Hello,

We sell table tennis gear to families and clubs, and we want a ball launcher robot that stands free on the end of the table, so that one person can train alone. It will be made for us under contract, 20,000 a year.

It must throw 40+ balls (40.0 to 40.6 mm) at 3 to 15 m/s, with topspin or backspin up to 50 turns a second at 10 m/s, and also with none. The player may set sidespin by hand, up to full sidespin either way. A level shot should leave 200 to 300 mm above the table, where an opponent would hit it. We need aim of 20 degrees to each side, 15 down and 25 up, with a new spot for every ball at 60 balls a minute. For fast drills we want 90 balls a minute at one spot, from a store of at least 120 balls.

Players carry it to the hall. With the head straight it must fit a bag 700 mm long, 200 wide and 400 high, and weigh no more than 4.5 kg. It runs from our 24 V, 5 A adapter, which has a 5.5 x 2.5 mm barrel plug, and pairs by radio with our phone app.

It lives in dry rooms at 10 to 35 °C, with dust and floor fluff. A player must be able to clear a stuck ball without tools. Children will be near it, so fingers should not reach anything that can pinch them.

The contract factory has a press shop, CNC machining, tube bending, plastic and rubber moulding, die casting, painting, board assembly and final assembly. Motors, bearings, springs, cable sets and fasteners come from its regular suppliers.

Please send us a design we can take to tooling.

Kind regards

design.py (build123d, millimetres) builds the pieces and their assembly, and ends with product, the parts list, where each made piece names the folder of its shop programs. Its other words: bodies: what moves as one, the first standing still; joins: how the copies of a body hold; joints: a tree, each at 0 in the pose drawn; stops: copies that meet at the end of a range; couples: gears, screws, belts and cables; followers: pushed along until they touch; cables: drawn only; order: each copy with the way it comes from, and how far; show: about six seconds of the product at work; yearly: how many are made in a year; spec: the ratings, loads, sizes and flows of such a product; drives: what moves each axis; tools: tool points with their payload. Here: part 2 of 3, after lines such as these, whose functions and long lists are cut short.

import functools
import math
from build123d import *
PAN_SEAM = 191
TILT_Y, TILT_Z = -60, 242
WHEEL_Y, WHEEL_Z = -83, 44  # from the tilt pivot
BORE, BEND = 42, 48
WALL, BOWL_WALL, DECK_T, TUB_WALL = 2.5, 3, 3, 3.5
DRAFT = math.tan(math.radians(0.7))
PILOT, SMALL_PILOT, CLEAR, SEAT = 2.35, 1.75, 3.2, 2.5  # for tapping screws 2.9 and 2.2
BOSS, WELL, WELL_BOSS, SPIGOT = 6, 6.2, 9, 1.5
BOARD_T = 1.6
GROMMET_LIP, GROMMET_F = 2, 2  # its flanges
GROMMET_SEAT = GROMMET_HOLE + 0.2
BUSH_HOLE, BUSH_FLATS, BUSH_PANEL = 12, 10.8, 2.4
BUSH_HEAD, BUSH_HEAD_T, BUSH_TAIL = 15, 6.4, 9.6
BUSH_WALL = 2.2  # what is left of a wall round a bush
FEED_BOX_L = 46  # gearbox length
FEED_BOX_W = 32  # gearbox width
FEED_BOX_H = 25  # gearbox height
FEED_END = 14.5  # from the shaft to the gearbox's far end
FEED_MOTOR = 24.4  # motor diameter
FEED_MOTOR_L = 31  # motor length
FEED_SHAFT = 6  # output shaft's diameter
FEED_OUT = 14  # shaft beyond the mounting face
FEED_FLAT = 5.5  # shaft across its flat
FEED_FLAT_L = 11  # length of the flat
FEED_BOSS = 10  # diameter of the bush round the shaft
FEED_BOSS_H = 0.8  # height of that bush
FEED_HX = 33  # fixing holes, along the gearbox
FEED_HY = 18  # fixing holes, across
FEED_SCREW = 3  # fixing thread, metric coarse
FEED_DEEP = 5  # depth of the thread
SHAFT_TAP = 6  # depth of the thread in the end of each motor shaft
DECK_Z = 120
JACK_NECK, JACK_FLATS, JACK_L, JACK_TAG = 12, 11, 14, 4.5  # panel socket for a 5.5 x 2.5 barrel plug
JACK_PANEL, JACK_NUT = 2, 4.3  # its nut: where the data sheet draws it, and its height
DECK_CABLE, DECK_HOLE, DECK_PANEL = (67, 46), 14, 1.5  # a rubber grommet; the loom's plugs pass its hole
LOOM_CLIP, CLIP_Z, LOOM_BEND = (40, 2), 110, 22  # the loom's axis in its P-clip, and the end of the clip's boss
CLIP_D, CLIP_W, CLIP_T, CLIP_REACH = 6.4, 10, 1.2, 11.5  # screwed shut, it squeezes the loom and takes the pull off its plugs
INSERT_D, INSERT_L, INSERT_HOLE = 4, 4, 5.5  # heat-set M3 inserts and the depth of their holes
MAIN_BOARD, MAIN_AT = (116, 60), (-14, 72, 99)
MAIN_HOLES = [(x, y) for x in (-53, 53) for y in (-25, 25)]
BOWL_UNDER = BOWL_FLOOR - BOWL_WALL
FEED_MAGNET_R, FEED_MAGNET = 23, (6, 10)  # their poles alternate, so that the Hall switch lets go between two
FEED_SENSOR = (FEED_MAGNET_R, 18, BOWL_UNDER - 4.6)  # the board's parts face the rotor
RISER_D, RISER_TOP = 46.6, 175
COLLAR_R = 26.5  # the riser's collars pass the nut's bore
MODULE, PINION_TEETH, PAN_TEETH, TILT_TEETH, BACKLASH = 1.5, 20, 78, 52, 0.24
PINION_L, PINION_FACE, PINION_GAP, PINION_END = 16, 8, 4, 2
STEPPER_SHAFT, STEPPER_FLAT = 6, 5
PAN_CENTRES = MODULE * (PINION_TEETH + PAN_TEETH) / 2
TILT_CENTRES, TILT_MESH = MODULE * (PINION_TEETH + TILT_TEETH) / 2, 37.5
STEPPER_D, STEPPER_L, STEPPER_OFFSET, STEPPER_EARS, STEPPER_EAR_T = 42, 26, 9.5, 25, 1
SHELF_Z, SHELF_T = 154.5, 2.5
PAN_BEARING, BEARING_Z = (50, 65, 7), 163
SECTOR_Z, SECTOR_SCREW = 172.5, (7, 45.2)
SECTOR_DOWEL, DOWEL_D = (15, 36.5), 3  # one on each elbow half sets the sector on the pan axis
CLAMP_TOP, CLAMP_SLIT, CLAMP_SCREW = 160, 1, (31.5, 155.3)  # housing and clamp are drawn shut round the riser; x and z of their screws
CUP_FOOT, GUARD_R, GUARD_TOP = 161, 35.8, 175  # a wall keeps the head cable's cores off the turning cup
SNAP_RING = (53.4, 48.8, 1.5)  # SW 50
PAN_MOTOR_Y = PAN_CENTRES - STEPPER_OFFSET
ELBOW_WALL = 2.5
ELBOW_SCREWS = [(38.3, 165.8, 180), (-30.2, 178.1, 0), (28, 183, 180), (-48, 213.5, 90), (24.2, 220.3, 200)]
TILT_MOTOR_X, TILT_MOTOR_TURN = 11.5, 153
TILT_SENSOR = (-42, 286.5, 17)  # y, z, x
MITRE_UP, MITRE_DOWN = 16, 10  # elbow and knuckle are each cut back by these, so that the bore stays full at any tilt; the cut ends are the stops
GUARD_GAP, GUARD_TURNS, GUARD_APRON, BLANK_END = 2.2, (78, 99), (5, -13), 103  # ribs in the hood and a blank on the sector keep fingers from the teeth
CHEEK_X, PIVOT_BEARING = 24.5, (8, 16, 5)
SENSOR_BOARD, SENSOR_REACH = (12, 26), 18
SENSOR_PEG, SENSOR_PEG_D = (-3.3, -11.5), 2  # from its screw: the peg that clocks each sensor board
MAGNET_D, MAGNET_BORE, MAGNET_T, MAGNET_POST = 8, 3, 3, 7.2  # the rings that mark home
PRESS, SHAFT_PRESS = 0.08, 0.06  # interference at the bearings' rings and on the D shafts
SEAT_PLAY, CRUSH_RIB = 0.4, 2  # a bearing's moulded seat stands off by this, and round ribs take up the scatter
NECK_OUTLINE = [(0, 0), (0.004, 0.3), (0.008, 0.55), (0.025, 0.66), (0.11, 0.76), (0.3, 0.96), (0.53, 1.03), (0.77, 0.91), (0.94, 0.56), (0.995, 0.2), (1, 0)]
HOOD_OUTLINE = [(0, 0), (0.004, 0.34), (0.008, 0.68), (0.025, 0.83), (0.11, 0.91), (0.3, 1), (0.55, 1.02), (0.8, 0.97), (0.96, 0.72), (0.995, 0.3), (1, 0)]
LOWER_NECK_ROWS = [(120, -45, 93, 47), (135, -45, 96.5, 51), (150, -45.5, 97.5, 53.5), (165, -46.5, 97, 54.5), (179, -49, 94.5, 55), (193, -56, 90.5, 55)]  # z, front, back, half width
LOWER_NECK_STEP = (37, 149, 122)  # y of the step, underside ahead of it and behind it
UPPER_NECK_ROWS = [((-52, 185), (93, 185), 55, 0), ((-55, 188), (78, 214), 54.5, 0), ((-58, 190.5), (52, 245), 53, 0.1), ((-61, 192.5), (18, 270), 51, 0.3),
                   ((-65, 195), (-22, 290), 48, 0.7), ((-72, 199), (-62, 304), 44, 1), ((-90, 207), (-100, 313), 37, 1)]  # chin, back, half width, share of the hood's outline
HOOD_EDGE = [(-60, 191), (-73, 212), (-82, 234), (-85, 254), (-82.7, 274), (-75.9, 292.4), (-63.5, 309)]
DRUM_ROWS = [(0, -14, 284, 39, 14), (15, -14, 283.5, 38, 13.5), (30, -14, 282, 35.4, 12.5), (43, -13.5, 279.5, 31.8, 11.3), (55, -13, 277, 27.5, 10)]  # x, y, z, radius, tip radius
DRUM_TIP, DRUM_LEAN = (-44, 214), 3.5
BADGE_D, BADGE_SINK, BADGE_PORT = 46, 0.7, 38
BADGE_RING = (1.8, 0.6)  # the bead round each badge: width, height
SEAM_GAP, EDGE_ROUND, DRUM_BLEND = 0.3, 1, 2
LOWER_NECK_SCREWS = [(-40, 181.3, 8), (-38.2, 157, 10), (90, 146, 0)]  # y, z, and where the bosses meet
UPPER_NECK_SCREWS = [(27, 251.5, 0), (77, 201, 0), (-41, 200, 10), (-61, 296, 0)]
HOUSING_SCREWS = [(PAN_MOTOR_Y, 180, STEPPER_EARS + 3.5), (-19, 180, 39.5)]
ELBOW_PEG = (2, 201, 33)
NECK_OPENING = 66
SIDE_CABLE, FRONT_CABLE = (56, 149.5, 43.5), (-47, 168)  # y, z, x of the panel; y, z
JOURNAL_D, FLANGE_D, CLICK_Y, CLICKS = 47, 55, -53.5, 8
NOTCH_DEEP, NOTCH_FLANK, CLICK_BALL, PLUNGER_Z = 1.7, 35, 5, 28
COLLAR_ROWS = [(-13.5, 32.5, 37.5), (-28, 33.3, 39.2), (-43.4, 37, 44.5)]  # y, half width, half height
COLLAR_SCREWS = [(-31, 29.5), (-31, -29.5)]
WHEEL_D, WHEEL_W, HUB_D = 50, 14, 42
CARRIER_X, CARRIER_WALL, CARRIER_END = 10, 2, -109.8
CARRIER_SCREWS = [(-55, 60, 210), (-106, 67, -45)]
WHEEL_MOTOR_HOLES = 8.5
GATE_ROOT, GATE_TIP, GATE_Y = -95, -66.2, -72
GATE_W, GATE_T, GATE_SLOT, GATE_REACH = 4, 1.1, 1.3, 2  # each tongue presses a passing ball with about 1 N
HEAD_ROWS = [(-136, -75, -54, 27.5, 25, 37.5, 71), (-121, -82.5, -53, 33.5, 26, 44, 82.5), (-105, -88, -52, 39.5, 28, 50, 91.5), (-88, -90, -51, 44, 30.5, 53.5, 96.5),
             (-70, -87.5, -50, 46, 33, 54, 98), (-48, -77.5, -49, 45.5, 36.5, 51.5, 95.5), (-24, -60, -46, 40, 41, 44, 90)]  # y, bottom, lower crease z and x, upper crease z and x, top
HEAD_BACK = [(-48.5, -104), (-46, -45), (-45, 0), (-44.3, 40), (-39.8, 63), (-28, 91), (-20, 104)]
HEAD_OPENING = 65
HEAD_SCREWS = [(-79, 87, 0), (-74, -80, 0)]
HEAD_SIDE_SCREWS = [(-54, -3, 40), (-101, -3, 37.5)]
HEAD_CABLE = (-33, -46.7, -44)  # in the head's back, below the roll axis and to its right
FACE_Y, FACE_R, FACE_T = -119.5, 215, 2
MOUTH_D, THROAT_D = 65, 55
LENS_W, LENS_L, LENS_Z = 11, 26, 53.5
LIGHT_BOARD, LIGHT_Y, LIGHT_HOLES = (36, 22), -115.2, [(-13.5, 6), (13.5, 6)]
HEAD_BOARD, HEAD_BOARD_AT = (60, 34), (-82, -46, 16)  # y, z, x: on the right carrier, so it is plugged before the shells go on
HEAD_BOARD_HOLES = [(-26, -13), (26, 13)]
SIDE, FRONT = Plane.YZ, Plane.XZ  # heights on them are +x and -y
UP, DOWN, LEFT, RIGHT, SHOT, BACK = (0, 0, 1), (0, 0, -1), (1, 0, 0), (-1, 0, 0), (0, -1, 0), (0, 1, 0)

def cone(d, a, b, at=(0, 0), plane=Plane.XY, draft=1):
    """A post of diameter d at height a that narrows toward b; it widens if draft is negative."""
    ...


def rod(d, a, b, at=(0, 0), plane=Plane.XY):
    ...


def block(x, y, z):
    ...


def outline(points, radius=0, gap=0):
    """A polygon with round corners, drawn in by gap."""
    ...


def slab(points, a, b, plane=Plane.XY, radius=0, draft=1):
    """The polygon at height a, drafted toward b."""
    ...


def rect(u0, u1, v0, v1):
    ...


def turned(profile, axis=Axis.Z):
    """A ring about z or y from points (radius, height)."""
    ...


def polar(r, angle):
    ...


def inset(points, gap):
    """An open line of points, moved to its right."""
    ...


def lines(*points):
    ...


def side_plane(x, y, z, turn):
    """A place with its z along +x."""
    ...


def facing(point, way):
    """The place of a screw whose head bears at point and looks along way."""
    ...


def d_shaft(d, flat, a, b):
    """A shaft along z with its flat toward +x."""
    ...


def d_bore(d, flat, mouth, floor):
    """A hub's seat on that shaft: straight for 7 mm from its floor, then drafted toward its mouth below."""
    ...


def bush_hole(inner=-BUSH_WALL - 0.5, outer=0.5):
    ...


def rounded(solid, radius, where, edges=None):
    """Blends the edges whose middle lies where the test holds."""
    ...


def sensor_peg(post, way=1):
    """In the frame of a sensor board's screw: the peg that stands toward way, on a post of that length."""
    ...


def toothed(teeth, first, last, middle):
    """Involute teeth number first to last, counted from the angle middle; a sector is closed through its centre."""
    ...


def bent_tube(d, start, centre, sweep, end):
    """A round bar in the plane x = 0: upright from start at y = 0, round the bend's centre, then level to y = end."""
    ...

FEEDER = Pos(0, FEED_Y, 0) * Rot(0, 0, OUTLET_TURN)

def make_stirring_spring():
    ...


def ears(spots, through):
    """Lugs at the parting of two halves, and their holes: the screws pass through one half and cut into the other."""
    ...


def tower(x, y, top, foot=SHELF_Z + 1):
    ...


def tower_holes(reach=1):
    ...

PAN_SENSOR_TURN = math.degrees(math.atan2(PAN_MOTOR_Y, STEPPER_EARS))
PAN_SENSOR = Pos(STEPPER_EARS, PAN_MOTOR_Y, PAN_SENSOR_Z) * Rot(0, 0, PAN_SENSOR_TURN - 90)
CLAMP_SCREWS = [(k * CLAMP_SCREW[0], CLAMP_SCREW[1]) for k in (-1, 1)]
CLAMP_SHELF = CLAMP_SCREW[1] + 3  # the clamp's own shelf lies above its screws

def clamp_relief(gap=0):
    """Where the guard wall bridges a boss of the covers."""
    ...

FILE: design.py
def make_pan_clamp():
    (y, z, x), slit, wall = HOUSING_SCREWS[1], CLAMP_SLIT / 2, GUARD_R + 1.5
    with BuildPart() as clamp:
        with BuildSketch(Plane.XY.offset(CLAMP_SHELF)):
            Circle(wall + 0.2)
            Polygon((-30, 0), (-wall, 0), (-x - 0.4, y + 5), (-x - 0.4, y - 4), (-28, y - 4), align=None)
        extrude(amount=CLAMP_TOP - CLAMP_SHELF + 0.3)
        add(cone(2 * wall, CLAMP_TOP, GUARD_TOP) - cone(2 * GUARD_R, CLAMP_TOP, GUARD_TOP, draft=-1))
        add([cone(PAN_BEARING[0] + 7, CLAMP_SHELF, SHELF_Z), tower(3.6 - x, y, z + 3.5, CLAMP_TOP)])
        add([slab(rect(*sorted((math.copysign(COLLAR_R + 0.5, u), u * 1.12)), -slit - 3.5, 1), CLAMP_SHELF, CLAMP_SCREW[1] - 3.1) for u, _ in CLAMP_SCREWS])  # lugs
        add([rod(PAN_BEARING[0], SHELF_Z, GUARD_TOP), rod(2 * COLLAR_R + 1, CLAMP_TOP, GUARD_TOP), block((-50, 50), (-slit, 50), (SHELF_Z - 5, PAN_SEAM))], mode=Mode.SUBTRACT)
        add(clamp_relief(), mode=Mode.SUBTRACT)
        add([tower_holes()[1], cone(3.6, CLAMP_SHELF, z - 4, (3.5 - x, y)), *(rod(CLEAR, 0, 5, at, FRONT) for at in CLAMP_SCREWS)], mode=Mode.SUBTRACT)
    return clamp.part


PAN_MAGNET = polar(math.hypot(STEPPER_EARS, PAN_MOTOR_Y) - SENSOR_REACH, PAN_SENSOR_TURN)
SECTOR_SCREWS = [(k * SECTOR_SCREW[0], SECTOR_SCREW[1]) for k in (-1, 1)]
PAN_HOME = Pos(*PAN_MAGNET, SECTOR_Z + SEAT)


def magnet_boss():
    """Behind a sector's face z = 0: the cup of a ring magnet, and the post that its screw cuts into."""
    return rod(MAGNET_D + 2, -SEAT, -MAGNET_T - 1.7) + cone(5, -MAGNET_T, -MAGNET_T - MAGNET_POST)


def magnet_seat():
    return rod(MAGNET_D + 0.2, 0, -MAGNET_T) + cone(SMALL_PILOT + 0.05, -MAGNET_T, -MAGNET_T - MAGNET_POST)


def make_pan_sector():
    top, rim = SECTOR_Z + SEAT, MODULE * PAN_TEETH / 2 - 4.5
    with BuildPart() as sector:
        extrude(Plane.XY.offset(top) * toothed(PAN_TEETH, -7, 7, 90), amount=7.5, dir=(0, 0, -1))
        add(cone(2 * rim, SECTOR_Z, SECTOR_Z - 6, draft=-1), mode=Mode.SUBTRACT)
        add(PAN_HOME * magnet_boss())
        add([rod(72, SECTOR_Z - 1, top), PAN_HOME * magnet_seat(), *(rod(CLEAR, SECTOR_Z, top, at) for at in SECTOR_SCREWS)], mode=Mode.SUBTRACT)
        add([rod(DOWEL_D, SECTOR_Z, top, (k * SECTOR_DOWEL[0], SECTOR_DOWEL[1])) for k in (-1, 1)], mode=Mode.SUBTRACT)
    return sector.part


def make_pinion():
    with BuildPart() as pinion:
        extrude(Plane.XY.offset(PINION_L) * toothed(PINION_TEETH, 0, PINION_TEETH - 1, 180 / PINION_TEETH), amount=PINION_FACE, dir=(0, 0, -1))
        add(cone(21.5, PINION_L, PINION_L - 5.5), mode=Mode.SUBTRACT)
        add([cone(11, PINION_L - PINION_FACE, 0), cone(11, PINION_L - PINION_FACE, PINION_L)])
        add([d_bore(STEPPER_SHAFT, STEPPER_FLAT, 0, PINION_L - PINION_END), rod(2.8, 0, PINION_L)], mode=Mode.SUBTRACT)
    return pinion.part


# Elbow and tilt drive

TILT_SHAFT = TILT_Y + polar(TILT_CENTRES, TILT_MESH)[0], TILT_Z + polar(TILT_CENTRES, TILT_MESH)[1]
TILT_MOTOR = side_plane(TILT_MOTOR_X, *TILT_SHAFT, TILT_MOTOR_TURN)
TILT_SENSOR_SEAT = side_plane(TILT_SENSOR[2], *TILT_SENSOR[:2], 0)
TILT_MOTOR_EARS = [tuple((TILT_MOTOR * Pos(k * STEPPER_EARS, -STEPPER_OFFSET)).position)[1:] for k in (-1, 1)]
MOTOR_CUP = [(-50, 250), (-50, 291), (-39, 303), (-14, 309), (6, 301), (17, 274), (16, 246), (-4, 232)]


def mitre(y, z, way, reach):
    """The end of a tube that runs from the pivot along way: its top, middle and bottom."""
    return [(y + way * reach * math.tan(math.radians(MITRE_UP)), z + reach), (y, z), (y + way * reach * math.tan(math.radians(MITRE_DOWN)), z - reach)]


def elbow_room(gap=0):
    r, seat, top = BORE / 2 + gap, PAN_BEARING[1] / 2 + gap, BEARING_Z + PAN_BEARING[2]
    bead = lambda z: [(seat + SEAT_PLAY / 2, z - 1), (seat - PRESS / 2, z - 0.4), (seat - PRESS / 2, z + 0.4), (seat + SEAT_PLAY / 2, z + 1)]  # the screws crush two beads onto the outer ring
    cup = turned([(0, BEARING_Z - 6), (seat - 2.2, BEARING_Z - 6), (seat - 2.2, BEARING_Z - 0.1), (seat + SEAT_PLAY / 2, BEARING_Z + 0.01), *bead(BEARING_Z + 1.5), *bead(top - 1.5), (seat + SEAT_PLAY / 2, top - 0.01),
                  (seat - 2.2, top + 0.1), (seat - 2.2, top + 1.8), (26, RISER_TOP + 0.2), (r, RISER_TOP + 0.8), (r, RISER_TOP + 3), (0, RISER_TOP + 3)])
    flare = Pos(0, TILT_Y, TILT_Z) * turned([(0, 4), (r - 0.12, 4), (r + 2.2, -15), (0, -15)], Axis.Y)  # between the trunnions
    return cup + bent_tube(2 * r, RISER_TOP + 3, (-BEND, TILT_Z - BEND), 1, TILT_Y) + flare


def elbow_bar():
    return bent_tube(BORE + 2 * ELBOW_WALL, RISER_TOP + 4, (-BEND, TILT_Z - BEND), 1, TILT_Y - 5)


def motor_cup_room(gap=0):
    wires = [SIDE.offset(x) * outline(MOTOR_CUP, 6, 2 - gap + x * DRAFT) for x in (-1, TILT_MOTOR_X + gap)]
    return Solid.make_loft(wires, True) - cone(2 * (BEND + ELBOW_WALL - gap) + BORE + 0.4, -2, 20, (-BEND, TILT_Z - BEND), SIDE, -1)


def sector_hole(reach=0):
    return cone(PILOT, SECTOR_Z + reach, SECTOR_Z - 8.5, SECTOR_SCREW)


def elbow_half(side):
    r, cup, pivot = BORE / 2 + ELBOW_WALL, PAN_BEARING[1] / 2 + ELBOW_WALL, (TILT_Y, TILT_Z)
    lugs, holes = ears(ELBOW_SCREWS, side < 0)
    (sx, sy), (dx, dy), plate = SECTOR_SCREW, SECTOR_DOWEL, TILT_MOTOR_X + 2.5
    with BuildPart() as elbow:
        if side > 0:
            add(slab(MOTOR_CUP, 0, plate, SIDE, 6) - motor_cup_room())
            add([cone(BOSS, plate, plate + 6.5, at, SIDE) for at in TILT_MOTOR_EARS] + [cone(5.5, plate, TILT_SENSOR[2], TILT_SENSOR[:2], SIDE), TILT_SENSOR_SEAT * sensor_peg(TILT_SENSOR[2] - plate)])
            y, z, _ = UPPER_NECK_SCREWS[0]
            add(slab(rect(14, y, z - 4.5, z + 4.5), 0, 2.2, SIDE) + rod(10.5, 0, 2.2, (y, z), SIDE))  # eye round a boss of the cover
            add([rod(BOSS + 0.3, 0, 3, (y, z), SIDE), rod(10.2, 0, plate, TILT_SHAFT, SIDE), *(cone(PILOT, TILT_MOTOR_X, plate + 7, at, SIDE) for at in TILT_MOTOR_EARS),
                 cone(SMALL_PILOT, TILT_SENSOR[2], 5, TILT_SENSOR[:2], SIDE)], mode=Mode.SUBTRACT)
        tube = elbow_bar() + turned([(0, CUP_FOOT - 0.2), (cup - 6, CUP_FOOT - 0.2), (cup, CUP_FOOT), (cup, SECTOR_Z - 0.3), (r, RISER_TOP + 4), (0, RISER_TOP + 4)])
        add(tube & slab([*mitre(TILT_Y, TILT_Z, 1, 90), (60, TILT_Z - 90), (60, TILT_Z + 90)], 0, 40, SIDE))
        add(slab(rect(cup - 2, sy, CUP_FOOT + 0.1, SECTOR_Z - 0.1), 0, 4, SIDE))
        add(slab(rect(sy - 3.3, sy + 3.3, CUP_FOOT, SECTOR_Z + 1), 0, sx + 3.25, SIDE) & slab(rect(-9, sx + 3.25, sy - 3.4, sy + 3.4), SECTOR_Z, 160, radius=3.2, draft=0))  # lug under the pan sector
        add(slab(rect(27, dy + 3, SECTOR_Z - 3, SECTOR_Z + 1), 0, dx + 3, SIDE) & block((0, 30), (0, 50), (CUP_FOOT, SECTOR_Z)))  # and the pad with its dowel
        add(Pos(dx, dy, SECTOR_Z) * turned([(0, 0), (DOWEL_D / 2 - 0.06, 0), (DOWEL_D / 2 - 0.06, SEAT - 0.4), (DOWEL_D / 2 - 0.5, SEAT + 0.3), (0, SEAT + 0.3)]))
        add([cone(16, 15, r, pivot, SIDE), rod(10, r, CHEEK_X, pivot, SIDE), rod(PIVOT_BEARING[0] + PRESS, CHEEK_X, CHEEK_X + PIVOT_BEARING[2], pivot, SIDE)])  # trunnion
        chamfer(elbow.edges().filter_by(GeomType.CIRCLE).filter_by(lambda e: abs(e.center().X - CHEEK_X - PIVOT_BEARING[2]) < 0.01 and abs(e.radius - PIVOT_BEARING[0] / 2) < PRESS), 0.4)
        add(cone(BOSS + 0.5, 20, ELBOW_PEG[2], ELBOW_PEG[:2], SIDE))
        add(lugs)
        add([elbow_room(), *holes, sector_hole(), cone(3.4, CHEEK_X + 6, r, pivot, SIDE), cone(PILOT, ELBOW_PEG[2], r, ELBOW_PEG[:2], SIDE)], mode=Mode.SUBTRACT)
        if side < 0:
            mirror(about=SIDE, mode=Mode.REPLACE)
    return elbow.part


def make_elbow_left():
    return elbow_half(1)


def make_elbow_right():
    return elbow_half(-1)


TILT_MAGNET = TILT_SENSOR[0] - TILT_Y, TILT_SENSOR[1] - SENSOR_REACH - TILT_Z
TILT_HOME = side_plane(CHEEK_X, *TILT_MAGNET, 0) * Rot(180, 0, 0)
CHEEK_D = 23.6


def knuckle_half(side):
    r, flange, bearing_end = JOURNAL_D / 2, FLANGE_D / 2, CHEEK_X + PIVOT_BEARING[2]
    reach = (NOTCH_DEEP + 1) / math.tan(math.radians(NOTCH_FLANK))
    notch = slab([(0, flange - NOTCH_DEEP), (reach, flange + 1), (-reach, flange + 1)], -CLICK_Y - 4, -CLICK_Y + 4, FRONT, draft=0)
    with BuildPart() as knuckle:
        tube = turned([(0, 0), (r, 0), (r, -38), (26.5, -38.4), (26.5, -40.6), (r, -41), (r, CLICK_Y + 2.7), (flange, CLICK_Y + 2.2), (flange, CLICK_Y - 2.1), (20, CLICK_Y - 3), (0, CLICK_Y - 3)], Axis.Y)
        add(tube & slab([*mitre(-0.5, 0, -1, 40), (-70, -40), (-70, 40)], 0, 30, SIDE))
        add(cone(CHEEK_D + 0.4, CHEEK_X, 0, plane=SIDE, draft=-1), mode=Mode.SUBTRACT)
        add(slab([(-8.8, -9), (-8.8, 9), (-26, 5), (-26, -5)], 17, CHEEK_X + 3, SIDE))
        add(slab([(-13.5, -5.5), (-13.5, 5.5), (-23.5, 3.3), (-23.5, -3.3)], r, CHEEK_X + 4, SIDE, draft=-1), mode=Mode.SUBTRACT)
        if side > 0:
            sector = Solid.extrude(SIDE.offset(CHEEK_X) * toothed(TILT_TEETH, -4, 5, TILT_MESH), (6, 0, 0))
            sector += rod(MODULE * (TILT_TEETH - 2.5), CHEEK_X, CHEEK_X + 6, plane=SIDE) & slab([(0, 0), polar(50, TILT_MESH + 30), polar(50, BLANK_END)], CHEEK_X, CHEEK_X + 6, SIDE, draft=0)
            add(sector - (cone(MODULE * TILT_TEETH - 9, CHEEK_X + 3, CHEEK_X + 7, plane=SIDE, draft=-1)))
            add(TILT_HOME * magnet_boss())
        add(cone(CHEEK_D, CHEEK_X, bearing_end + 1.5, plane=SIDE))
        add([rod(WELL_BOSS, 0, 2.5, at, SIDE) + slab(rect(at[0] - 4, at[0] + 4, *sorted((at[1], math.copysign(22, at[1])))), 0, 2.5, SIDE) for at in COLLAR_SCREWS])
        ribs = [rod(CRUSH_RIB, CHEEK_X + 0.8, bearing_end, polar((PIVOT_BEARING[1] - PRESS + CRUSH_RIB) / 2, 60 * k), SIDE) for k in range(6)]
        add([rod(BORE, -1, 70, plane=FRONT), rod(PIVOT_BEARING[1] + SEAT_PLAY, CHEEK_X, bearing_end, plane=SIDE) - ribs, rod(PIVOT_BEARING[1] - 2.5, CHEEK_X, 40, plane=SIDE),
             *(rod(CLEAR, 0, 3, at, SIDE) for at in COLLAR_SCREWS), *(notch.rotate(Axis.Y, k * 360 / CLICKS) for k in range(CLICKS // 2 + 1))], mode=Mode.SUBTRACT)
        if side > 0:
            add(TILT_HOME * magnet_seat(), mode=Mode.SUBTRACT)
        else:
            mirror(about=SIDE, mode=Mode.REPLACE)
    return knuckle.part


def make_knuckle_left():
    return knuckle_half(1)


def make_knuckle_right():
    return knuckle_half(-1)


# Covers: hull(0) is the outside of the +x half, hull(WALL) the room in it.

def drafted(profile, wall):
    """A side profile that draws in as it leaves the parting."""
    return Solid.make_loft([SIDE.offset(x) * profile(wall + x * DRAFT) for x in (-3, 70)], True)


def neck_section(start, end, width, hood, wall):
    length, way = math.dist(start, end), (Vector(0, *end) - Vector(0, *start)).normalized()
    poles = inset([((a + (c - a) * hood) * length, (b + (d - b) * hood) * width) for (a, b), (c, d) in zip(NECK_OUTLINE, HOOD_OUTLINE)], wall)
    poles = [Vector(x if 0 < k < len(poles) - 1 else -bool(wall), *start) + way * s for k, (s, x) in enumerate(poles)]
    return Wire([Edge.make_bspline(poles, [0] * 3 + list(range(len(poles) - 2)) + [len(poles) - 3] * 3, 3), Edge.make_line(poles[-1], poles[0])])


@functools.cache
def lower_neck_hull(wall=0):
    y, step, foot = LOWER_NECK_STEP
    profile = lambda gap: outline([(-70, step), (y, step), (y, foot), (110, foot), (110, PAN_SEAM - SEAM_GAP), (-70, PAN_SEAM - SEAM_GAP)], 4, gap)
    hull = Solid.make_loft([neck_section((front, z), (back, z), half, 0, wall) for z, front, back, half in LOWER_NECK_ROWS]) & drafted(profile, wall)
    return hull if wall else rounded(rounded(hull, WALL, lambda p: p.X > 30 and p.Z < step + 5), EDGE_ROUND, lambda p: p.X > 30 and p.Z > PAN_SEAM - 3)


def drum_plane(x, y, z):
    """Across the drum, with its x toward the tip."""
    way, lean = Vector(0, DRUM_TIP[0] - y, DRUM_TIP[1] - z).normalized(), math.radians(DRUM_LEAN * max(x, 0) / DRUM_ROWS[-1][0])
    return Plane((x, y, z), way * math.cos(lean) - Vector(math.sin(lean), 0, 0), way * math.sin(lean) + Vector(math.cos(lean), 0, 0))


def drum(wall):
    wires = []
    for x, y, z, r, tip in DRUM_ROWS:
        share, far = x / DRUM_ROWS[-1][0], math.dist((y, z), DRUM_TIP)
        r, tip = r - wall * (1 - 0.25 * share), tip - wall
        c = (r - tip) / far
        s = math.sqrt(1 - c * c)
        a, b, d, e = (r * c, r * s), (r * c, -r * s), (far + tip * c, -tip * s), (far + tip * c, tip * s)
        place = drum_plane(x, y, z).offset(-wall * share if x else -bool(wall))
        wires.append(place * Wire([Edge.make_three_point_arc(a, (-r, 0), b), Edge.make_line(b, d), Edge.make_three_point_arc(d, (far + tip, 0), e), Edge.make_line(e, a)]))
    solid = Solid.make_loft(wires)
    return solid if wall else solid.fillet(1.5, solid.faces().sort_by(Axis.X)[-1].edges())


@functools.cache
def upper_neck_hull(wall=0):
    def profile(gap):
        front = inset(HOOD_EDGE, gap - wall - 4 * bool(wall))  # the room runs out through the hood
        front[0] = (front[0][0], PAN_SEAM + SEAM_GAP + gap)
        return Wire([Edge.make_spline(front), *lines(front[-1], (front[-1][0], 330), (110, 330), (110, front[0][1]), front[0])])
    neck, barrel = Solid.make_loft([neck_section(*row, wall) for row in UPPER_NECK_ROWS]) & drafted(profile, wall), drum(wall)
    if wall:
        return neck + barrel
    neck = rounded(neck, EDGE_ROUND, lambda p: p.X > 30 and (p.Y < TILT_Y or p.Z < PAN_SEAM + 3))
    hull = neck + barrel
    return rounded(hull, DRUM_BLEND, lambda p: p.X > 5, new_edges(neck, barrel, combined=hull))

def head_loft(wall, foot):
    wires = []
    for k, row in enumerate(HEAD_ROWS):
        before, after = HEAD_ROWS[max(k - 1, 0)], HEAD_ROWS[min(k + 1, len(HEAD_ROWS) - 1)]
        gap = [wall * math.hypot(1, (b - a) / (after[0] - before[0])) for a, b in zip(before, after)]
        y, bottom, zl, xl, zu, xu, top = row[0], row[1] + gap[1], row[2], row[3] - gap[3], row[4], row[5] - gap[5], row[6] - gap[6]
        third = (zu - zl) / 3
        curves = [[(foot, bottom), (0.55 * xl, bottom + 0.02 * xl), (0.92 * xl, zl - 0.55 * (zl - bottom)), (xl, zl)],
                  [(xl, zl), (xl - 0.5, zl + third), (xu - 7.5, zu - third), (xu, zu)],
                  [(xu, zu), (xu, zu + 0.55 * (top - zu)), (0.58 * xu, top - 0.02 * xu), (foot, top)]]
        wires.append(Wire([*(Edge.make_bezier(*[(x, y, z) for x, z in curve]) for curve in curves), Edge.make_line((foot, y, top), (foot, y, bottom))]))
    return Solid.make_loft(wires)


@functools.cache
def head_hull(wall=0):
    def profile(gap):
        back, y, high = inset(HEAD_BACK, -gap), FACE_Y + gap - wall - 3 * bool(wall), HEAD_BACK[-1][1]  # the room runs out through the face
        lip = y - FACE_R + math.sqrt(FACE_R**2 - high**2)
        return Wire([Edge.make_spline(back), *lines(back[-1], (lip, high)), Edge.make_three_point_arc((lip, high), (y, 0), (lip, -high)), *lines((lip, -high), back[0])])
    hull = head_loft(wall, -bool(wall)) & drafted(profile, wall)
    return hull if wall else rounded(rounded(hull, 1.5 * EDGE_ROUND, lambda p: p.X > 15 and p.Y > -55), 0.8 * EDGE_ROUND, lambda p: p.X > 15 and p.Y < FACE_Y + 5)


@functools.cache
def collar_hull(wall=0):
    wires = []
    for y, wide, high in COLLAR_ROWS:
        w, h, foot = wide - wall, high - wall, -bool(wall)
        poles = [(foot, -h), (0.35 * w, -0.98 * h), (w, -0.62 * h), (w, 0), (w, 0.62 * h), (0.35 * w, 0.98 * h), (foot, h)]
        poles = [(x, y + 3 * (wall > 0 and y == COLLAR_ROWS[0][0]), z) for x, z in poles]
        wires.append(Wire([Edge.make_bspline(poles, [0, 0, 0, 0, 1, 2, 3, 4, 4, 4, 4], 3), Edge.make_line(poles[-1], poles[0])]))
    return Solid.make_loft(wires) & drafted(lambda gap: outline(rect(COLLAR_ROWS[-1][0] + 0.8, COLLAR_ROWS[0][0] - 1 + 2 * wall + bool(wall), -60, 60), 0, gap), wall)


@functools.cache
def behind(hull):
    """All that lies under a cover's outer skin: its room, a little of its wall, and the other side of the parting."""
    return hull(WALL - 0.6) + block((-90, 0.3), (-200, 200), (-150, 400))


def screw_wells(spots, spigot=SPIGOT):
    """Bosses that end at x and take a screw from outside, and their holes."""
    holes = [cone(WELL, x + spigot + SEAT, 70, (y, z), SIDE, -1) + rod(CLEAR, x - 1, x + 5, (y, z), SIDE) + rod(BOSS + 0.1, x - 1, x + spigot, (y, z), SIDE) for y, z, x in spots]
    return [cone(WELL_BOSS, x, 70, (y, z), SIDE, -1) for y, z, x in spots], holes


def screw_pilots(spots, hull):
    """Bosses that end at x and that the screws cut into, and their holes."""
    wall = lambda y, z: max(p.X for p, _ in hull(WALL).find_intersection_points(Axis((0, y, z), (1, 0, 0))))
    return [cone(BOSS - 0.1, x, 70, (y, z), SIDE, -0.8) for y, z, x in spots], [cone(PILOT, x, min(wall(y, z) - 1.5, x + 24), (y, z), SIDE, 0.8) for y, z, x in spots]


def paired(spots, side, hull):
    """The screws go in from the right; the left half's bosses enter the right half's and so locate it."""
    return screw_wells([(y, z, -x) for y, z, x in spots]) if side < 0 else screw_pilots([(y, z, x - SPIGOT) for y, z, x in spots], hull)


def cover(hull, side, bosses, holes, outside=()):
    with BuildPart() as shell:
        add(hull())
        add(hull(WALL), mode=Mode.SUBTRACT)
        add([boss & behind(hull) for boss in bosses] + list(outside))
        add(holes, mode=Mode.SUBTRACT)
        if side < 0:
            mirror(about=SIDE, mode=Mode.REPLACE)
    return shell.part


def lower_neck_openings():
    y, z = FRONT_CABLE
    step = LOWER_NECK_STEP[1]
    return [rod(RISER_D + 0.4, step - 3, step + 4), rod(NECK_OPENING, PAN_SEAM - 5, PAN_SEAM + 2), rod(GROMMET_SEAT, -y - 4, -y + 8, (0, z), FRONT)]


def lower_neck(side):
    bosses, holes = paired(LOWER_NECK_SCREWS, side, lower_neck_hull)
    if side < 0:
        more, wells = screw_wells(HOUSING_SCREWS, 0)
        y, z, _ = LOWER_NECK_SCREWS[1]
        more.append(slab(rect(y - 9, y + 2.5, z - 9, z + 2.5), 0, 60, SIDE, draft=-1) & lower_neck_hull(WALL - 0.6))  # ties that boss into its corner
    else:
        y, z, x = SIDE_CABLE
        more, wells = [cone(20, x - BUSH_WALL, 70, (y, z), SIDE, -1)], [cone(BUSH_HEAD + 1.4, x, 70, (y, z), SIDE, -1) + side_plane(x, y, z, 0) * bush_hole()]
    return cover(lower_neck_hull, side, bosses + more, holes + wells + lower_neck_openings())


def make_lower_neck_left():
    return lower_neck(1)


def make_lower_neck_right():
    return lower_neck(-1)


DRUM_END = drum_plane(*DRUM_ROWS[-1][:3])


def upper_neck_opening():
    """Round the elbow, with a slot behind it for the tilt drive's cables."""
    return rod(BORE + 2 * ELBOW_WALL + 0.6, PAN_SEAM - 2, PAN_SEAM + 5) + slab(rect(0, 32, PAN_SEAM - 2, PAN_SEAM + 5), -1, 9, SIDE)


def gear_guard():
    """A roof over the sector's teeth, a wall from there up to the hood, a cheek beside the sector, and an apron under the elbow."""
    r, (back, front), (y0, z0) = MODULE * (TILT_TEETH / 2 + 1) + GUARD_GAP, GUARD_TURNS, GUARD_APRON
    (y1, z1), (y2, z2) = polar(r + 1, front), polar(r, back)
    rib = lambda points, x: slab(points, x, 70, SIDE, draft=-0.8)
    roof = (cone(2 * r + 3.2, CHEEK_X - 2.5, 70, plane=SIDE, draft=-0.8) - cone(2 * r, CHEEK_X - 2.5, 70, plane=SIDE, draft=0.8)) & rib([(0, 0), polar(60, back), polar(60, front)], 0)
    wall = rib(rect(y2 - 2.2, y2 - 0.6, z2 + 0.4, z2 + 30), 12)
    cheek = rib([(y0 + 0.3, z0 - 1), (y0 + 1.9, z0 - 1), (y1 + 1.8, z1), (y1 + 0.2, z1)], CHEEK_X + 7.5)
    apron = rib(rect(y0, y0 + 1.6, PAN_SEAM - TILT_Z, z0), 12) - rod(BORE + 2 * ELBOW_WALL + 2, -20, 20, plane=FRONT)
    return [Pos(0, TILT_Y, TILT_Z) * part for part in (roof, wall, cheek, apron)]


def upper_neck(side):
    bosses, holes = paired(UPPER_NECK_SCREWS, side, upper_neck_hull)
    y, z, x = ELBOW_PEG
    if side < 0:
        more, wells = screw_wells([(y, z, x - SPIGOT)])
        wells.append(rod(BOSS + 0.4, x - 3, x, (y, z), SIDE))
        y, z, _ = UPPER_NECK_SCREWS[-1]
        more.append(slab(rect(y - 2, y + 4.2, z, z + 12), 0, 60, SIDE, draft=-1) & upper_neck_hull(WALL - 0.6))  # ties that boss to the hood's roof
    else:
        more, wells = [cone(WELL_BOSS, x - 3, 70, (y, z), SIDE, -1), *gear_guard()], [cone(BOSS + 0.5, x - 3, 49, (y, z), SIDE)]
    far = math.dist(DRUM_ROWS[-1][1:3], DRUM_TIP)
    fan = [slab([(17, 8 * k - 0.6), (far + 4, 2.2 * k - 0.5), (far + 4, 2.2 * k + 0.5), (17, 8 * k + 0.6)], -0.4, 1, DRUM_END, draft=0) for k in range(-2, 3)]
    r, (wide, high) = BADGE_D / 2 + 0.2, BADGE_RING
    bead = Location(DRUM_END) * turned([(r, -0.3), (r + wide + 0.3, -0.3), (r + wide - high, high), (r + 0.3, high)])
    fan = [groove - rod(2 * (r + wide + 0.5), -1, 2, plane=DRUM_END) for groove in fan]
    badge = [rod(BADGE_D + 0.2, -BADGE_SINK, 2, plane=DRUM_END), rod(BADGE_PORT, -4, 2, plane=DRUM_END)]
    return cover(upper_neck_hull, side, bosses + more, holes + wells + fan + badge + [upper_neck_opening()], [bead])


def make_upper_neck_left():
    return upper_neck(1)


def make_upper_neck_right():
    return upper_neck(-1)


def make_badge_cap():
    with BuildPart() as cap:
        with BuildSketch():
            Circle(BADGE_D / 2)
        extrude(amount=1.5)
        fillet(cap.edges().group_by(Axis.Z)[-1], 0.6)
        with BuildSketch():
            Circle(BADGE_PORT / 2 - 0.1)
            Circle(BADGE_PORT / 2 - 1.3, mode=Mode.SUBTRACT)
        extrude(amount=-2.5)
        chamfer(cap.edges().group_by(Axis.Z)[0].sort_by(SortBy.RADIUS)[-1], 0.4)
    return cap.part


def collar_opening():
    return rod(JOURNAL_D + 6.2, 39.5, 50, plane=FRONT)


def roll_stops():
    """Two posts that the head's tab meets at 90 degrees each way."""
    return [slab(rect(-47.4, -42, *sorted((k * 27, k * 30.5))), 4.1, 10, SIDE) for k in (-1, 1)]


def collar(side):
    spots = [(y, z, 2.5) for y, z in COLLAR_SCREWS]
    bosses, holes = screw_wells(spots, 0) if side > 0 else screw_pilots(spots, collar_hull)
    return cover(collar_hull, side, bosses, holes + [collar_opening()], roll_stops() if side > 0 else ())


def make_collar_left():
    return collar(1)


def make_collar_right():
    return collar(-1)


def head_opening():
    return rod(HEAD_OPENING, 38, 49.5, plane=FRONT)


def head_cable_hole(reach=5):
    """The bush's hole and its spot face in the head's back."""
    x, y, z = HEAD_CABLE
    return Plane((-x, y, z), (1, 0, 0), (0, 1, 0)) * (bush_hole(-WALL - 0.5) + cone(BUSH_HEAD + 1, 0, reach, draft=-1))


def head_shell(side):
    bosses, holes = paired(HEAD_SCREWS, side, head_hull)
    opening = head_opening()
    if side < 0:
        more, wells = screw_wells(HEAD_SIDE_SCREWS, 0)
        wells.append(head_cable_hole())
        opening -= slab(rect(-49.5, -44, -4, 4), 34, 27.2, SIDE)  # leaves the tab that ends the roll
    else:
        more, wells = [cone(BOSS, x, 70, (y, -z), SIDE, -1) for y, z, x in HEAD_SIDE_SCREWS], []
    pegs = [rod(PILOT - 0.15, x, x - 3, (y, -z), SIDE) for y, z, x in HEAD_SIDE_SCREWS if side > 0]
    return cover(head_hull, side, bosses + more, holes + wells + [opening], pegs)


def make_head_shell_left():
    return head_shell(1)


def make_head_shell_right():
    return head_shell(-1)


def face_layer(a, b, half=60):
    """What lies between a and b behind the hollow face."""
    at = (FACE_Y + 0.5 - FACE_R, 0)
    return rod(2 * (FACE_R + b), -half, half, at, SIDE) - rod(2 * (FACE_R + a), -half, half, at, SIDE)


def lens_bar(gap, z=LENS_Z):
    return slab(rect(-LENS_W / 2 - gap, LENS_W / 2 + gap, z - LENS_L / 2 - gap, z + LENS_L / 2 + gap), 110, 140, FRONT, LENS_W / 2 + gap - 0.1, 0)


LIGHT_SCREWS = [(k * x, k * (LENS_Z + z)) for k in (1, -1) for x, z in LIGHT_HOLES]


def mouth(gap=0):
    return turned([(0, CARRIER_END - 0.1), (THROAT_D / 2 + gap, CARRIER_END - 0.1), (MOUTH_D / 2 + gap + 1, FACE_Y - 2.5), (0, FACE_Y - 2.5)], Axis.Y)


def make_faceplate():
    half = head_loft(WALL + 0.15, 0) & block((-1, 70), (-135, -108), (-100, 100))
    room = half + half.mirror(SIDE)
    with BuildPart() as face:
        add(room & face_layer(0, FACE_T))
        add(mouth(2) & face_layer(1, 20))
        add([cone(5, -LIGHT_Y + BOARD_T, 130, at, FRONT, -1) & face_layer(1, 20) for at in LIGHT_SCREWS])
        add([mouth(), *(lens_bar(0.1, k * LENS_Z) for k in (-1, 1)), *(cone(SMALL_PILOT, -LIGHT_Y, -LIGHT_Y + 7.5, at, FRONT) for at in LIGHT_SCREWS)], mode=Mode.SUBTRACT)
    return face.part


def make_lens():
    with BuildPart() as lens:
        add(lens_bar(0) & face_layer(-0.2, FACE_T))
        add(lens_bar(1.5) & face_layer(FACE_T, FACE_T + 1.1))
    return lens.part


# Wheel carrier: both halves are one moulding, turned about the shot.

WHEELS = [(WHEEL_Y, k * WHEEL_Z) for k in (1, -1)]
WHEEL_MOTOR_SCREWS = [(WHEEL_Y + k * WHEEL_MOTOR_HOLES, -WHEEL_Z) for k in (-1, 1)]
HEAD_BOARD_POSTS = [(HEAD_BOARD_AT[0] + y, -HEAD_BOARD_AT[1] - z) for y, z in HEAD_BOARD_HOLES]


def carrier_room(gap=0):
    r, lip, groove = BORE / 2 + gap, JOURNAL_D / 2 + 0.15 + gap, FLANGE_D / 2 + 0.4 + gap
    barrel = turned([(0, -35), (lip, -35), (lip, CLICK_Y + 2.9), (groove, CLICK_Y + 2.35), (groove, CLICK_Y - 2.25), (r, CLICK_Y - 3.1), (r, -100), (r + 5.5, CARRIER_END), (r + 5.5, -118), (0, -118)], Axis.Y)
    return barrel + [cone(WHEEL_D + 3.2 + 2 * gap, -1, CARRIER_X + gap, at, SIDE) for at in WHEELS]


def make_wheel_carrier():
    r, plate, flange = BORE / 2 + CARRIER_WALL, CARRIER_X + CARRIER_WALL, FLANGE_D / 2 + 2.8
    through, clear = ears(CARRIER_SCREWS, True)
    cut, pilots = ears([(y, -z, -way) for y, z, way in CARRIER_SCREWS], False)
    with BuildPart() as carrier:
        add(turned([(0, -40.9), (23, -41.1), (26.2, -41.5), (26.2, CLICK_Y + 5.2), (flange, CLICK_Y + 4.7), (flange, CLICK_Y - 4.5), (r, CLICK_Y - 5.4), (r, -99.4), (29.5, CARRIER_END + 1.6), (29.5, CARRIER_END + 0.4), (26, CARRIER_END - 0.05), (0, CARRIER_END)], Axis.Y))
        split(bisect_by=SIDE)
        add([cone(WHEEL_D + 3.2 + 2 * CARRIER_WALL, 0, plate, at, SIDE) for at in WHEELS])
        add([slab(rect(CLICK_Y - 5, CLICK_Y + 4.8, *sorted((k * 28, k * (PLUNGER_Z + 9)))), 0, 5, SIDE) for k in (-1, 1)])
        add(through + cut)
        add([cone(BOSS + 0.5, 21, x, (y, -z), SIDE) for y, z, x in HEAD_SIDE_SCREWS])
        add([cone(5.2, 0, HEAD_BOARD_AT[2], at, SIDE) for at in HEAD_BOARD_POSTS])
        add([carrier_room(), *clear, *pilots, *(cone(SMALL_PILOT, HEAD_BOARD_AT[2], 6, at, SIDE) for at in HEAD_BOARD_POSTS)], mode=Mode.SUBTRACT)
        add([turned([(0, k * 26), (3.02, k * 26), (3.02, k * PLUNGER_Z), (3.3, k * PLUNGER_Z), (3.3, k * (PLUNGER_Z + 1)), (3.02, k * (PLUNGER_Z + 1)), (3.02, k * (PLUNGER_Z + 7)), (0, k * (PLUNGER_Z + 7))]).moved(Pos(0, CLICK_Y)) for k in (-1, 1)], mode=Mode.SUBTRACT)
        add([cone(PILOT, x, x - 8.5, (y, -z), SIDE) for y, z, x in HEAD_SIDE_SCREWS], mode=Mode.SUBTRACT)
        add(cone(WHEEL_D + 2, CARRIER_X - 0.5, 18, WHEELS[0], SIDE, -1), mode=Mode.SUBTRACT)  # the other half's wheel comes off through this window
        add([rod(10.1, 9, plate, WHEELS[1], SIDE), *(rod(3.4, 9, plate, at, SIDE) for at in WHEEL_MOTOR_SCREWS)], mode=Mode.SUBTRACT)
        bore, half = BORE / 2, GATE_W / 2
        slot = block((bore - 2, r + 2), (GATE_ROOT, GATE_TIP + GATE_SLOT), (-half - GATE_SLOT, half + GATE_SLOT))
        tongue = slab([(0, GATE_ROOT), (r, GATE_ROOT), (bore + GATE_T, GATE_ROOT + 2), (bore + GATE_T, GATE_TIP), (0, GATE_TIP)], -half, half, draft=0)
        add(slot - tongue, mode=Mode.SUBTRACT)  # frees the tongue that holds the next ball back
        add(slab([(bore + 0.5, GATE_Y + 5.5), (bore - GATE_REACH, GATE_Y + 0.5), (bore - GATE_REACH, GATE_Y - 0.5), (bore + 0.5, GATE_Y - 4)], 0.4 - half, half - 0.4, draft=0))
    return carrier.part


def wheel_rim():
    return [(HUB_D / 2 - 0.1, -WHEEL_W / 2), (HUB_D / 2, -1), (HUB_D / 2 + 1, -1), (HUB_D / 2 + 1, 1), (HUB_D / 2, 1), (HUB_D / 2 - 0.1, WHEEL_W / 2)]  # the rib keys the tyre


def make_wheel_hub():
    inner = HUB_D / 2 - 2
    with BuildPart() as hub:
        with BuildSketch(Plane.XZ):
            Polygon((1.45, -1), (inner, -1), (inner + 0.1, -WHEEL_W / 2), *wheel_rim(), (inner + 0.1, WHEEL_W / 2), (inner, 1), (5, 1), (4.85, CARRIER_X - 0.5), (1.45, CARRIER_X - 0.5), align=None)
        revolve(axis=Axis.Z)
        add([d_shaft(5, 4.5, 1, CARRIER_X), Solid.make_cone(2.55, 3.2, 1.3, Plane.XY.offset(CARRIER_X - 1.7))], mode=Mode.SUBTRACT)
        with PolarLocations(inner - 3.2, 12):
            Hole(1.9)
    return hub.part


def make_tyre():
    with BuildPart() as tyre:
        with BuildSketch(Plane.XZ):
            Polygon(*wheel_rim()[::-1], (WHEEL_D / 2, -WHEEL_W / 2), (WHEEL_D / 2, WHEEL_W / 2), align=None)
            fillet(vertices().group_by(Axis.X)[-1], 1)
        revolve(axis=Axis.Z)
    return tyre.part


# Boards

def board(size, holes, d):
    with BuildPart() as plate:
        with BuildSketch():
            Rectangle(*size)
            with Locations(*holes):
                Circle(d / 2, mode=Mode.SUBTRACT)
        extrude(amount=BOARD_T)
    return plate.part


SENSOR_HOLES = [(0, SENSOR_REACH / 2)]  # the Hall switch lies opposite
SENSOR_PEG_HOLE = SENSOR_PEG[0], SENSOR_PEG[1] + SENSOR_REACH / 2


def make_main_board():
    return board(MAIN_BOARD, MAIN_HOLES, 3.2)


def make_head_board():
    return board(HEAD_BOARD, [(y, -z) for y, z in HEAD_BOARD_HOLES], 2.4)


def make_light_board():
    return board(LIGHT_BOARD, LIGHT_HOLES, 2.4)


def make_sensor_board():
    with BuildPart() as plate:
        add(board(SENSOR_BOARD, SENSOR_HOLES, 2.4))
        with Locations((*SENSOR_PEG_HOLE, BOARD_T)):
            Hole(SENSOR_PEG_D / 2)
    return plate.part


# Bought parts

def make_screw(d, length, head, high, point):
    """A cross-recessed pan head; tapping screws end in a point."""
    with BuildPart() as screw:
        with BuildSketch(Plane.XZ):
            tip = [(0.1 * d, -length), (d / 2, 0.8 * d - length)] if point else [(0.38 * d, -length), (d / 2, 0.12 * d - length)]
            Polygon((0, -length), *tip, (d / 2, 0), (head / 2, 0), (head / 2, 0.55 * high), (0.33 * head, high), (0, high), align=None)
        revolve(axis=Axis.Z)
        with BuildSketch(Plane.XY.offset(high)):
            Rectangle(0.5 * head, 0.12 * head)
            Rectangle(0.12 * head, 0.5 * head)
        extrude(amount=-0.55 * high, mode=Mode.SUBTRACT)
    return screw.part


def make_ring(outside, inside, high):
    with BuildPart() as ring:
        with BuildSketch():
            Circle(outside / 2)
            if inside:
                Circle(inside / 2, mode=Mode.SUBTRACT)
        extrude(amount=high)
    return ring.part


def make_turned(*profile):
    with BuildPart() as part:
        with BuildSketch(Plane.XZ):
            Polygon(*profile, align=None)
        revolve(axis=Axis.Z)
    return part.part


def make_outer_ring(bore, outside, wide):
    """With its balls and seals, which lie a little under the ring's faces."""
    inner, lip = bore / 2 + 0.33 * (outside - bore) / 2 + 0.2, outside / 2 - 0.33 * (outside - bore) / 2
    return make_turned((inner, 0.3), (lip, 0.3), (lip, 0), (outside / 2, 0), (outside / 2, wide), (lip, wide), (lip, wide - 0.3), (inner, wide - 0.3))


def make_inner_ring(bore, outside, wide):
    return make_ring(bore + 0.33 * (outside - bore), bore, wide)


def make_snap_ring():
    with BuildPart() as ring:
        add(make_ring(*SNAP_RING))
        with Locations((0, PAN_BEARING[0] / 2)):
            Box(3, 8, 4, mode=Mode.SUBTRACT)
    return ring.part


def make_grommet(hole, groove, bore):
    with BuildPart() as grommet:
        with Locations((0, 0, GROMMET_F / 2), (0, 0, -groove - GROMMET_F / 2)):
            Cylinder(hole / 2 + GROMMET_LIP, GROMMET_F)
        fillet(grommet.edges(), 0.4 * GROMMET_F)
        add(rod(hole, 0, -groove))
        Hole(bore / 2)
    return grommet.part


def make_loom_clip():
    r, bend = (CLIP_D + CLIP_T) / 2, 1 + CLIP_T / 2  # to the middle of the band
    axis, leg, end = r + CLIP_T / 2, 1.5 * CLIP_T + 0.02, CLIP_REACH + CLIP_W / 2
    fall = math.degrees(math.asin((axis - leg - bend) / (r + bend)))
    knee = polar(r + bend, fall)[0]
    with BuildPart() as clip:
        with BuildLine(Plane.XZ) as path:
            Line((end, CLIP_T / 2), (0, CLIP_T / 2))
            CenterArc((0, axis), r, -90, -270 - fall)
            CenterArc((knee, leg + bend), bend, 180 - fall, 90 + fall)
            Line((knee, leg), (end, leg))
        with BuildSketch(Plane((end, 0, CLIP_T / 2), BACK, RIGHT)):
            Rectangle(CLIP_W, CLIP_T)
        sweep(path=path.line)
        with Locations((CLIP_REACH, 0)):
            Cylinder(CLEAR / 2, 10, mode=Mode.SUBTRACT)
        fillet(clip.edges().filter_by(Axis.Z).group_by(Axis.X)[-1], 0.4 * CLIP_W)
    return clip.part


def make_thumb_screw():
    """Its shank is turned down between collar and thread, so that it stays in the insert it has passed."""
    with BuildPart() as screw:
        add(make_turned((0, -16), (1.2, -16), (1.5, -15.7), (1.5, -11), (1.1, -10.6), (1.1, 0), (3, 0), (3, 5), (5.7, 5), (6, 5.3), (6, 7.2), (5.7, 7.5), (0, 7.5)))
        with Locations((0, 0, 6.25)), PolarLocations(6, 34):
            Box(0.6, 0.6, 2.5, rotation=(0, 0, 45), mode=Mode.SUBTRACT)  # straight knurl
    return screw.part


def make_bush(cord):
    with BuildPart() as bush:
        add(rod(BUSH_HOLE - 0.2, 0, -BUSH_PANEL - 0.1))
        with Locations((0, 0, -BUSH_TAIL)):
            Cone(BUSH_HOLE / 2 - 0.9, BUSH_HOLE / 2 + 0.5, BUSH_TAIL - BUSH_PANEL - 0.1, align=(Align.CENTER, Align.CENTER, Align.MIN))  # snaps behind the panel
        Box(2 * BUSH_HOLE, BUSH_FLATS - 0.2, 2 * BUSH_TAIL, mode=Mode.INTERSECT)
        with BuildSketch():
            Circle(BUSH_HEAD / 2)
            Rectangle(BUSH_HEAD, BUSH_FLATS + 2.4, mode=Mode.INTERSECT)
        extrude(amount=BUSH_HEAD_T)
        fillet(bush.faces().sort_by(Axis.Z)[-1].edges(), 0.8)
        add(rod(cord, -BUSH_TAIL, BUSH_HEAD_T), mode=Mode.SUBTRACT)  # the ridges that grip the cord are left out
        add([block((-BUSH_HOLE, BUSH_HOLE), (-0.15, 0.15), (-BUSH_TAIL, 0)), block((-BUSH_HEAD, 0), (-0.15, 0.15), (0, BUSH_HEAD_T))], mode=Mode.SUBTRACT)  # the split; the head's other side is the hinge
    return bush.part


def make_feed_gearbox():
    mid = FEED_END - FEED_BOX_L / 2
    with BuildPart() as gearbox:
        with Locations((mid, 0, -FEED_BOX_H / 2)):
            Box(FEED_BOX_L, FEED_BOX_W, FEED_BOX_H)
        fillet(gearbox.edges().filter_by(Axis.Z), 3)
        with BuildSketch(Plane.XY.offset(-2)):
            with Locations((mid, 0)):
                RectangleRounded(FEED_BOX_L, FEED_BOX_W, 3)
                RectangleRounded(FEED_BOX_L - 0.8, FEED_BOX_W - 0.8, 2.6, mode=Mode.SUBTRACT)
        extrude(amount=-0.4, mode=Mode.SUBTRACT)  # the joint under the cover plate
        with Locations((0, 0, FEED_BOSS_H / 2)):
            Cylinder(FEED_BOSS / 2, FEED_BOSS_H)
        with Locations((0, 0, -FEED_BOX_H / 2)):
            Cylinder(FEED_SHAFT / 2 + 0.05, 2 * FEED_BOX_H, mode=Mode.SUBTRACT)
        with Locations(*[(mid + x * FEED_HX / 2, y * FEED_HY / 2, -FEED_DEEP / 2) for x in (-1, 1) for y in (-1, 1)]):
            Cylinder(FEED_SCREW / 2, FEED_DEEP, mode=Mode.SUBTRACT)
    return gearbox.part


def make_feed_motor():
    back = FEED_END - FEED_BOX_L - FEED_MOTOR_L
    with BuildPart() as motor:
        with Locations(Location((back + FEED_MOTOR_L / 2, 0, -FEED_BOX_H / 2), (0, 90, 0))):
            Cylinder(FEED_MOTOR / 2, FEED_MOTOR_L)
        fillet(motor.faces().sort_by(Axis.X)[0].edges(), 1.5)
        with Locations(Location((back - 1.2, 0, -FEED_BOX_H / 2), (0, 90, 0))):
            Cylinder(FEED_MOTOR * 0.2, 2.4)  # the rear bearing
    return motor.part


def make_feed_tags():
    back = FEED_END - FEED_BOX_L - FEED_MOTOR_L
    with BuildPart() as tags:
        with Locations((back - 4, FEED_MOTOR * 0.33, -FEED_BOX_H / 2), (back - 4, -FEED_MOTOR * 0.33, -FEED_BOX_H / 2)):
            Box(8, 0.5, 2.8)
            Cylinder(0.6, 3, rotation=(90, 0, 0), mode=Mode.SUBTRACT)
    return tags.part


def make_feed_shaft():
    with BuildPart() as shaft:
        add(rod(FEED_SHAFT, -FEED_BOX_H, FEED_OUT))
        chamfer(shaft.edges().filter_by(GeomType.CIRCLE), 0.4)
        with Locations((FEED_FLAT, 0, FEED_OUT - FEED_FLAT_L / 2)):
            Box(FEED_SHAFT, FEED_SHAFT, FEED_FLAT_L, mode=Mode.SUBTRACT)
        add(rod(3, FEED_OUT, FEED_OUT - SHAFT_TAP), mode=Mode.SUBTRACT)
    return shaft.part


def make_shaft(d, flat, inside, plain, length):
    with BuildPart() as shaft:
        add([rod(d, -inside, plain), d_shaft(d, flat, plain, length)])
        add(rod(2.5, length, length - SHAFT_TAP), mode=Mode.SUBTRACT)
    return shaft.part


STEPPER_PLUG = Pos(0, -STEPPER_OFFSET, 7 - STEPPER_L) * Rot(0, 0, -40) * Pos(STEPPER_D / 2 + 3, 0)


def make_stepper():
    with BuildPart() as motor:
        with Locations((0, -STEPPER_OFFSET)):
            Cylinder(STEPPER_D / 2, STEPPER_L, align=(Align.CENTER, Align.CENTER, Align.MAX))
        fillet(motor.edges().group_by(Axis.Z)[0], 1.2)
        with BuildSketch():
            with Locations((0, -STEPPER_OFFSET)):
                SlotCenterToCenter(2 * STEPPER_EARS, 7.5)
                with GridLocations(2 * STEPPER_EARS, 0, 2, 1):
                    Circle(1.65, mode=Mode.SUBTRACT)
        extrude(amount=-STEPPER_EAR_T)
        add([rod(10, 0, 1.5), STEPPER_PLUG * block((-6, 0), (-6, 6), (-5, 5))])
        add(rod(6.1, 2, -8), mode=Mode.SUBTRACT)
    return motor.part


WHEEL_PLUG = (0, -17, -14.5)


def make_wheel_motor():
    with BuildPart() as motor:
        Cylinder(14, 20, align=(Align.CENTER, Align.CENTER, Align.MAX))
        fillet(motor.edges().group_by(Axis.Z)[0], 1.5)
        add([rod(10, 0, 1.5), rod(8, -20, -21.2), block((-6, 6), (WHEEL_PLUG[1], -10), (WHEEL_PLUG[2] - 2.5, WHEEL_PLUG[2] + 2.5))])  # pilot, rear bearing, plug
        add([rod(5.1, 2, -16), *(rod(3, 0, -4, (k * WHEEL_MOTOR_HOLES, 0)) for k in (-1, 1))], mode=Mode.SUBTRACT)
    return motor.part


def make_rocker_switch():
    with BuildPart() as switch:
        add([block((-9.5, 9.5), (-6.35, 6.35), (-11, 0)), block((-10.5, 10.5), (-7.5, 7.5), (0, 2)), slab([(-8.3, 2), (8.3, 2), (8.3, 5.1), (0, 3), (-8.3, 3)], -5, 5, FRONT, draft=0)])
        with Locations((-3.5, 0, -14), (3.5, 0, -14)):
            Box(0.8, 4.8, 6.2)
    return switch.part


def make_panel_nut():
    with BuildPart() as nut:
        with BuildSketch():
            RegularPolygon(6.5, 6, major_radius=False)
            Circle(4, mode=Mode.SUBTRACT)
        extrude(amount=4)
    return nut.part


def make_supply_nut():
    with BuildPart() as nut:
        with BuildSketch(Plane.XY.offset(-JACK_PANEL)):
            RegularPolygon(7, 6, major_radius=False, rotation=30)
            Circle(JACK_NECK / 2 + 0.02, mode=Mode.SUBTRACT)
        extrude(amount=-JACK_NUT)
    return nut.part


def make_supply_socket():
    with BuildPart() as body:
        add(rod(JACK_NECK, 0, -JACK_L) & block((-JACK_NECK, JACK_NECK), (-JACK_FLATS / 2, JACK_FLATS / 2), (-JACK_L, 0)))  # two flats keep it from turning
        add(rod(13.8, 0, 2))
        chamfer(body.edges().group_by(Axis.Z)[-1], 0.5)
        add(rod(6.3, 2, -8), mode=Mode.SUBTRACT)
    return body.part


def make_supply_contacts():
    with BuildPart() as metal:
        add(rod(2.45, -8, 1))
        fillet(metal.edges().group_by(Axis.Z)[-1], 0.7)
        with Locations(*[(0, y, -JACK_L - JACK_TAG / 2) for y in (-4, 0, 4)]):  # sleeve, centre pin, switch
            Box(2.2, 0.4, JACK_TAG)
            Cylinder(0.6, 2, rotation=(90, 0, 0), mode=Mode.SUBTRACT)
    return metal.part


HEAD = Pos(0, TILT_Y, TILT_Z)
HANDS = [HEAD, HEAD * Rot(0, 180, 0)]  # the carrier's left and right half
GEARBOX = FEEDER * Pos(0, 0, BOWL_UNDER)
STEPPERS = [Pos(0, PAN_CENTRES, SHELF_Z), TILT_MOTOR]
PINION_TURNS = [Rot(0, 0, 0), Rot(0, 0, TILT_MESH - TILT_MOTOR_TURN + 270)]  # a gap faces the sector's middle tooth
SENSORS = [FEEDER * Pos(*FEED_SENSOR) * Pos(0, 0, -BOARD_T), PAN_SENSOR, TILT_SENSOR_SEAT]  # at their screws
WHEEL_MOTOR = Location(Plane((CARRIER_X + CARRIER_WALL, *WHEELS[1]), (0, 1, 0), RIGHT))
WHEEL_MOTORS = [HANDS[0] * WHEEL_MOTOR * Rot(0, 0, 180), HANDS[1] * WHEEL_MOTOR]  # both plugs point down
WHEEL = side_plane(0, *WHEELS[1], 0)
LIGHTS = [hand * Location(FRONT.shift_origin((0, 0, LENS_Z)).offset(-LIGHT_Y)) for hand in HANDS]
JUNCTION = HEAD * Location(Plane((-HEAD_BOARD_AT[2], *HEAD_BOARD_AT[:2]), (0, 1, 0), RIGHT))
TRUNNIONS = [hand * side_plane(CHEEK_X, 0, 0, 0) for hand in HANDS]
BADGE = Location(DRUM_END.offset(-BADGE_SINK))
BADGES = [BADGE, facing((-BADGE.position.X, BADGE.position.Y, BADGE.position.Z), (-DRUM_END.z_dir.X, DRUM_END.z_dir.Y, DRUM_END.z_dir.Z))]
LOOM_BUSH, DECK_GROMMET = side_plane(SIDE_CABLE[2], *SIDE_CABLE[:2], 0), Pos(*DECK_CABLE, DECK_Z)
CLIP = Location(Plane((*LOOM_CLIP, CLIP_Z), BACK, DOWN))
HEAD_BUSH = HEAD * Location(Plane(HEAD_CABLE, (1, 0, 0), (0, 1, 0)))
GROMMET = facing((0, *FRONT_CABLE), (0, -1, -0.13))
HOMES = [PAN_HOME, HEAD * TILT_HOME]
STEPPER_OUT = PINION_GAP + PINION_L - PINION_END
BALL_SEATED = FLANGE_D / 2 - NOTCH_DEEP + CLICK_BALL / 2 / math.cos(math.radians(NOTCH_FLANK))

if __name__ == "__main__":
    screw, long_screw, collar_screw = (make_screw(2.9, length, 5.5, 2.4, True) for length in (9.5, 13, 16))
    small_screw, magnet_screw = (make_screw(2.2, length, 4.2, 1.8, True) for length in (6.5, 9.5))

    magnet, ring_magnet = make_ring(FEED_MAGNET[0], 0, FEED_MAGNET[1]), make_ring(MAGNET_D, MAGNET_BORE, MAGNET_T)
    spring, foot = make_stirring_spring(), make_turned((0, 0), (0, -3), (4.2, -3), (5, 0))
    m3x5, m3x6, m3x8, m3x10 = (make_screw(3, length, 5.6, 2.4, False) for length in (5, 6, 8, 10))
    m2_5x6 = make_screw(2.5, 6, 5, 2.1, False)
    insert = make_turned((1.5, 0), (INSERT_D / 2, 0), (INSERT_D / 2, -INSERT_L), (1.5, -INSERT_L))
    stepper, stepper_shaft, pinion = make_stepper(), make_shaft(STEPPER_SHAFT, STEPPER_FLAT, 7.5, PINION_GAP, STEPPER_OUT), make_pinion()
    wheel_motor, wheel_shaft, hub, tyre = make_wheel_motor(), make_shaft(5, 4.5, 15.5, 2.5, 11), make_wheel_hub(), make_tyre()
    plunger, ball = make_turned((2.55, 0), (3.25, 0), (3.25, 1), (3, 1), (3, 7), (0, 7), (0, 5.5), (2.55, 5.5)), Solid.make_sphere(CLICK_BALL / 2)
    inner_ring, outer_ring = make_inner_ring(*PIVOT_BEARING), make_outer_ring(*PIVOT_BEARING)
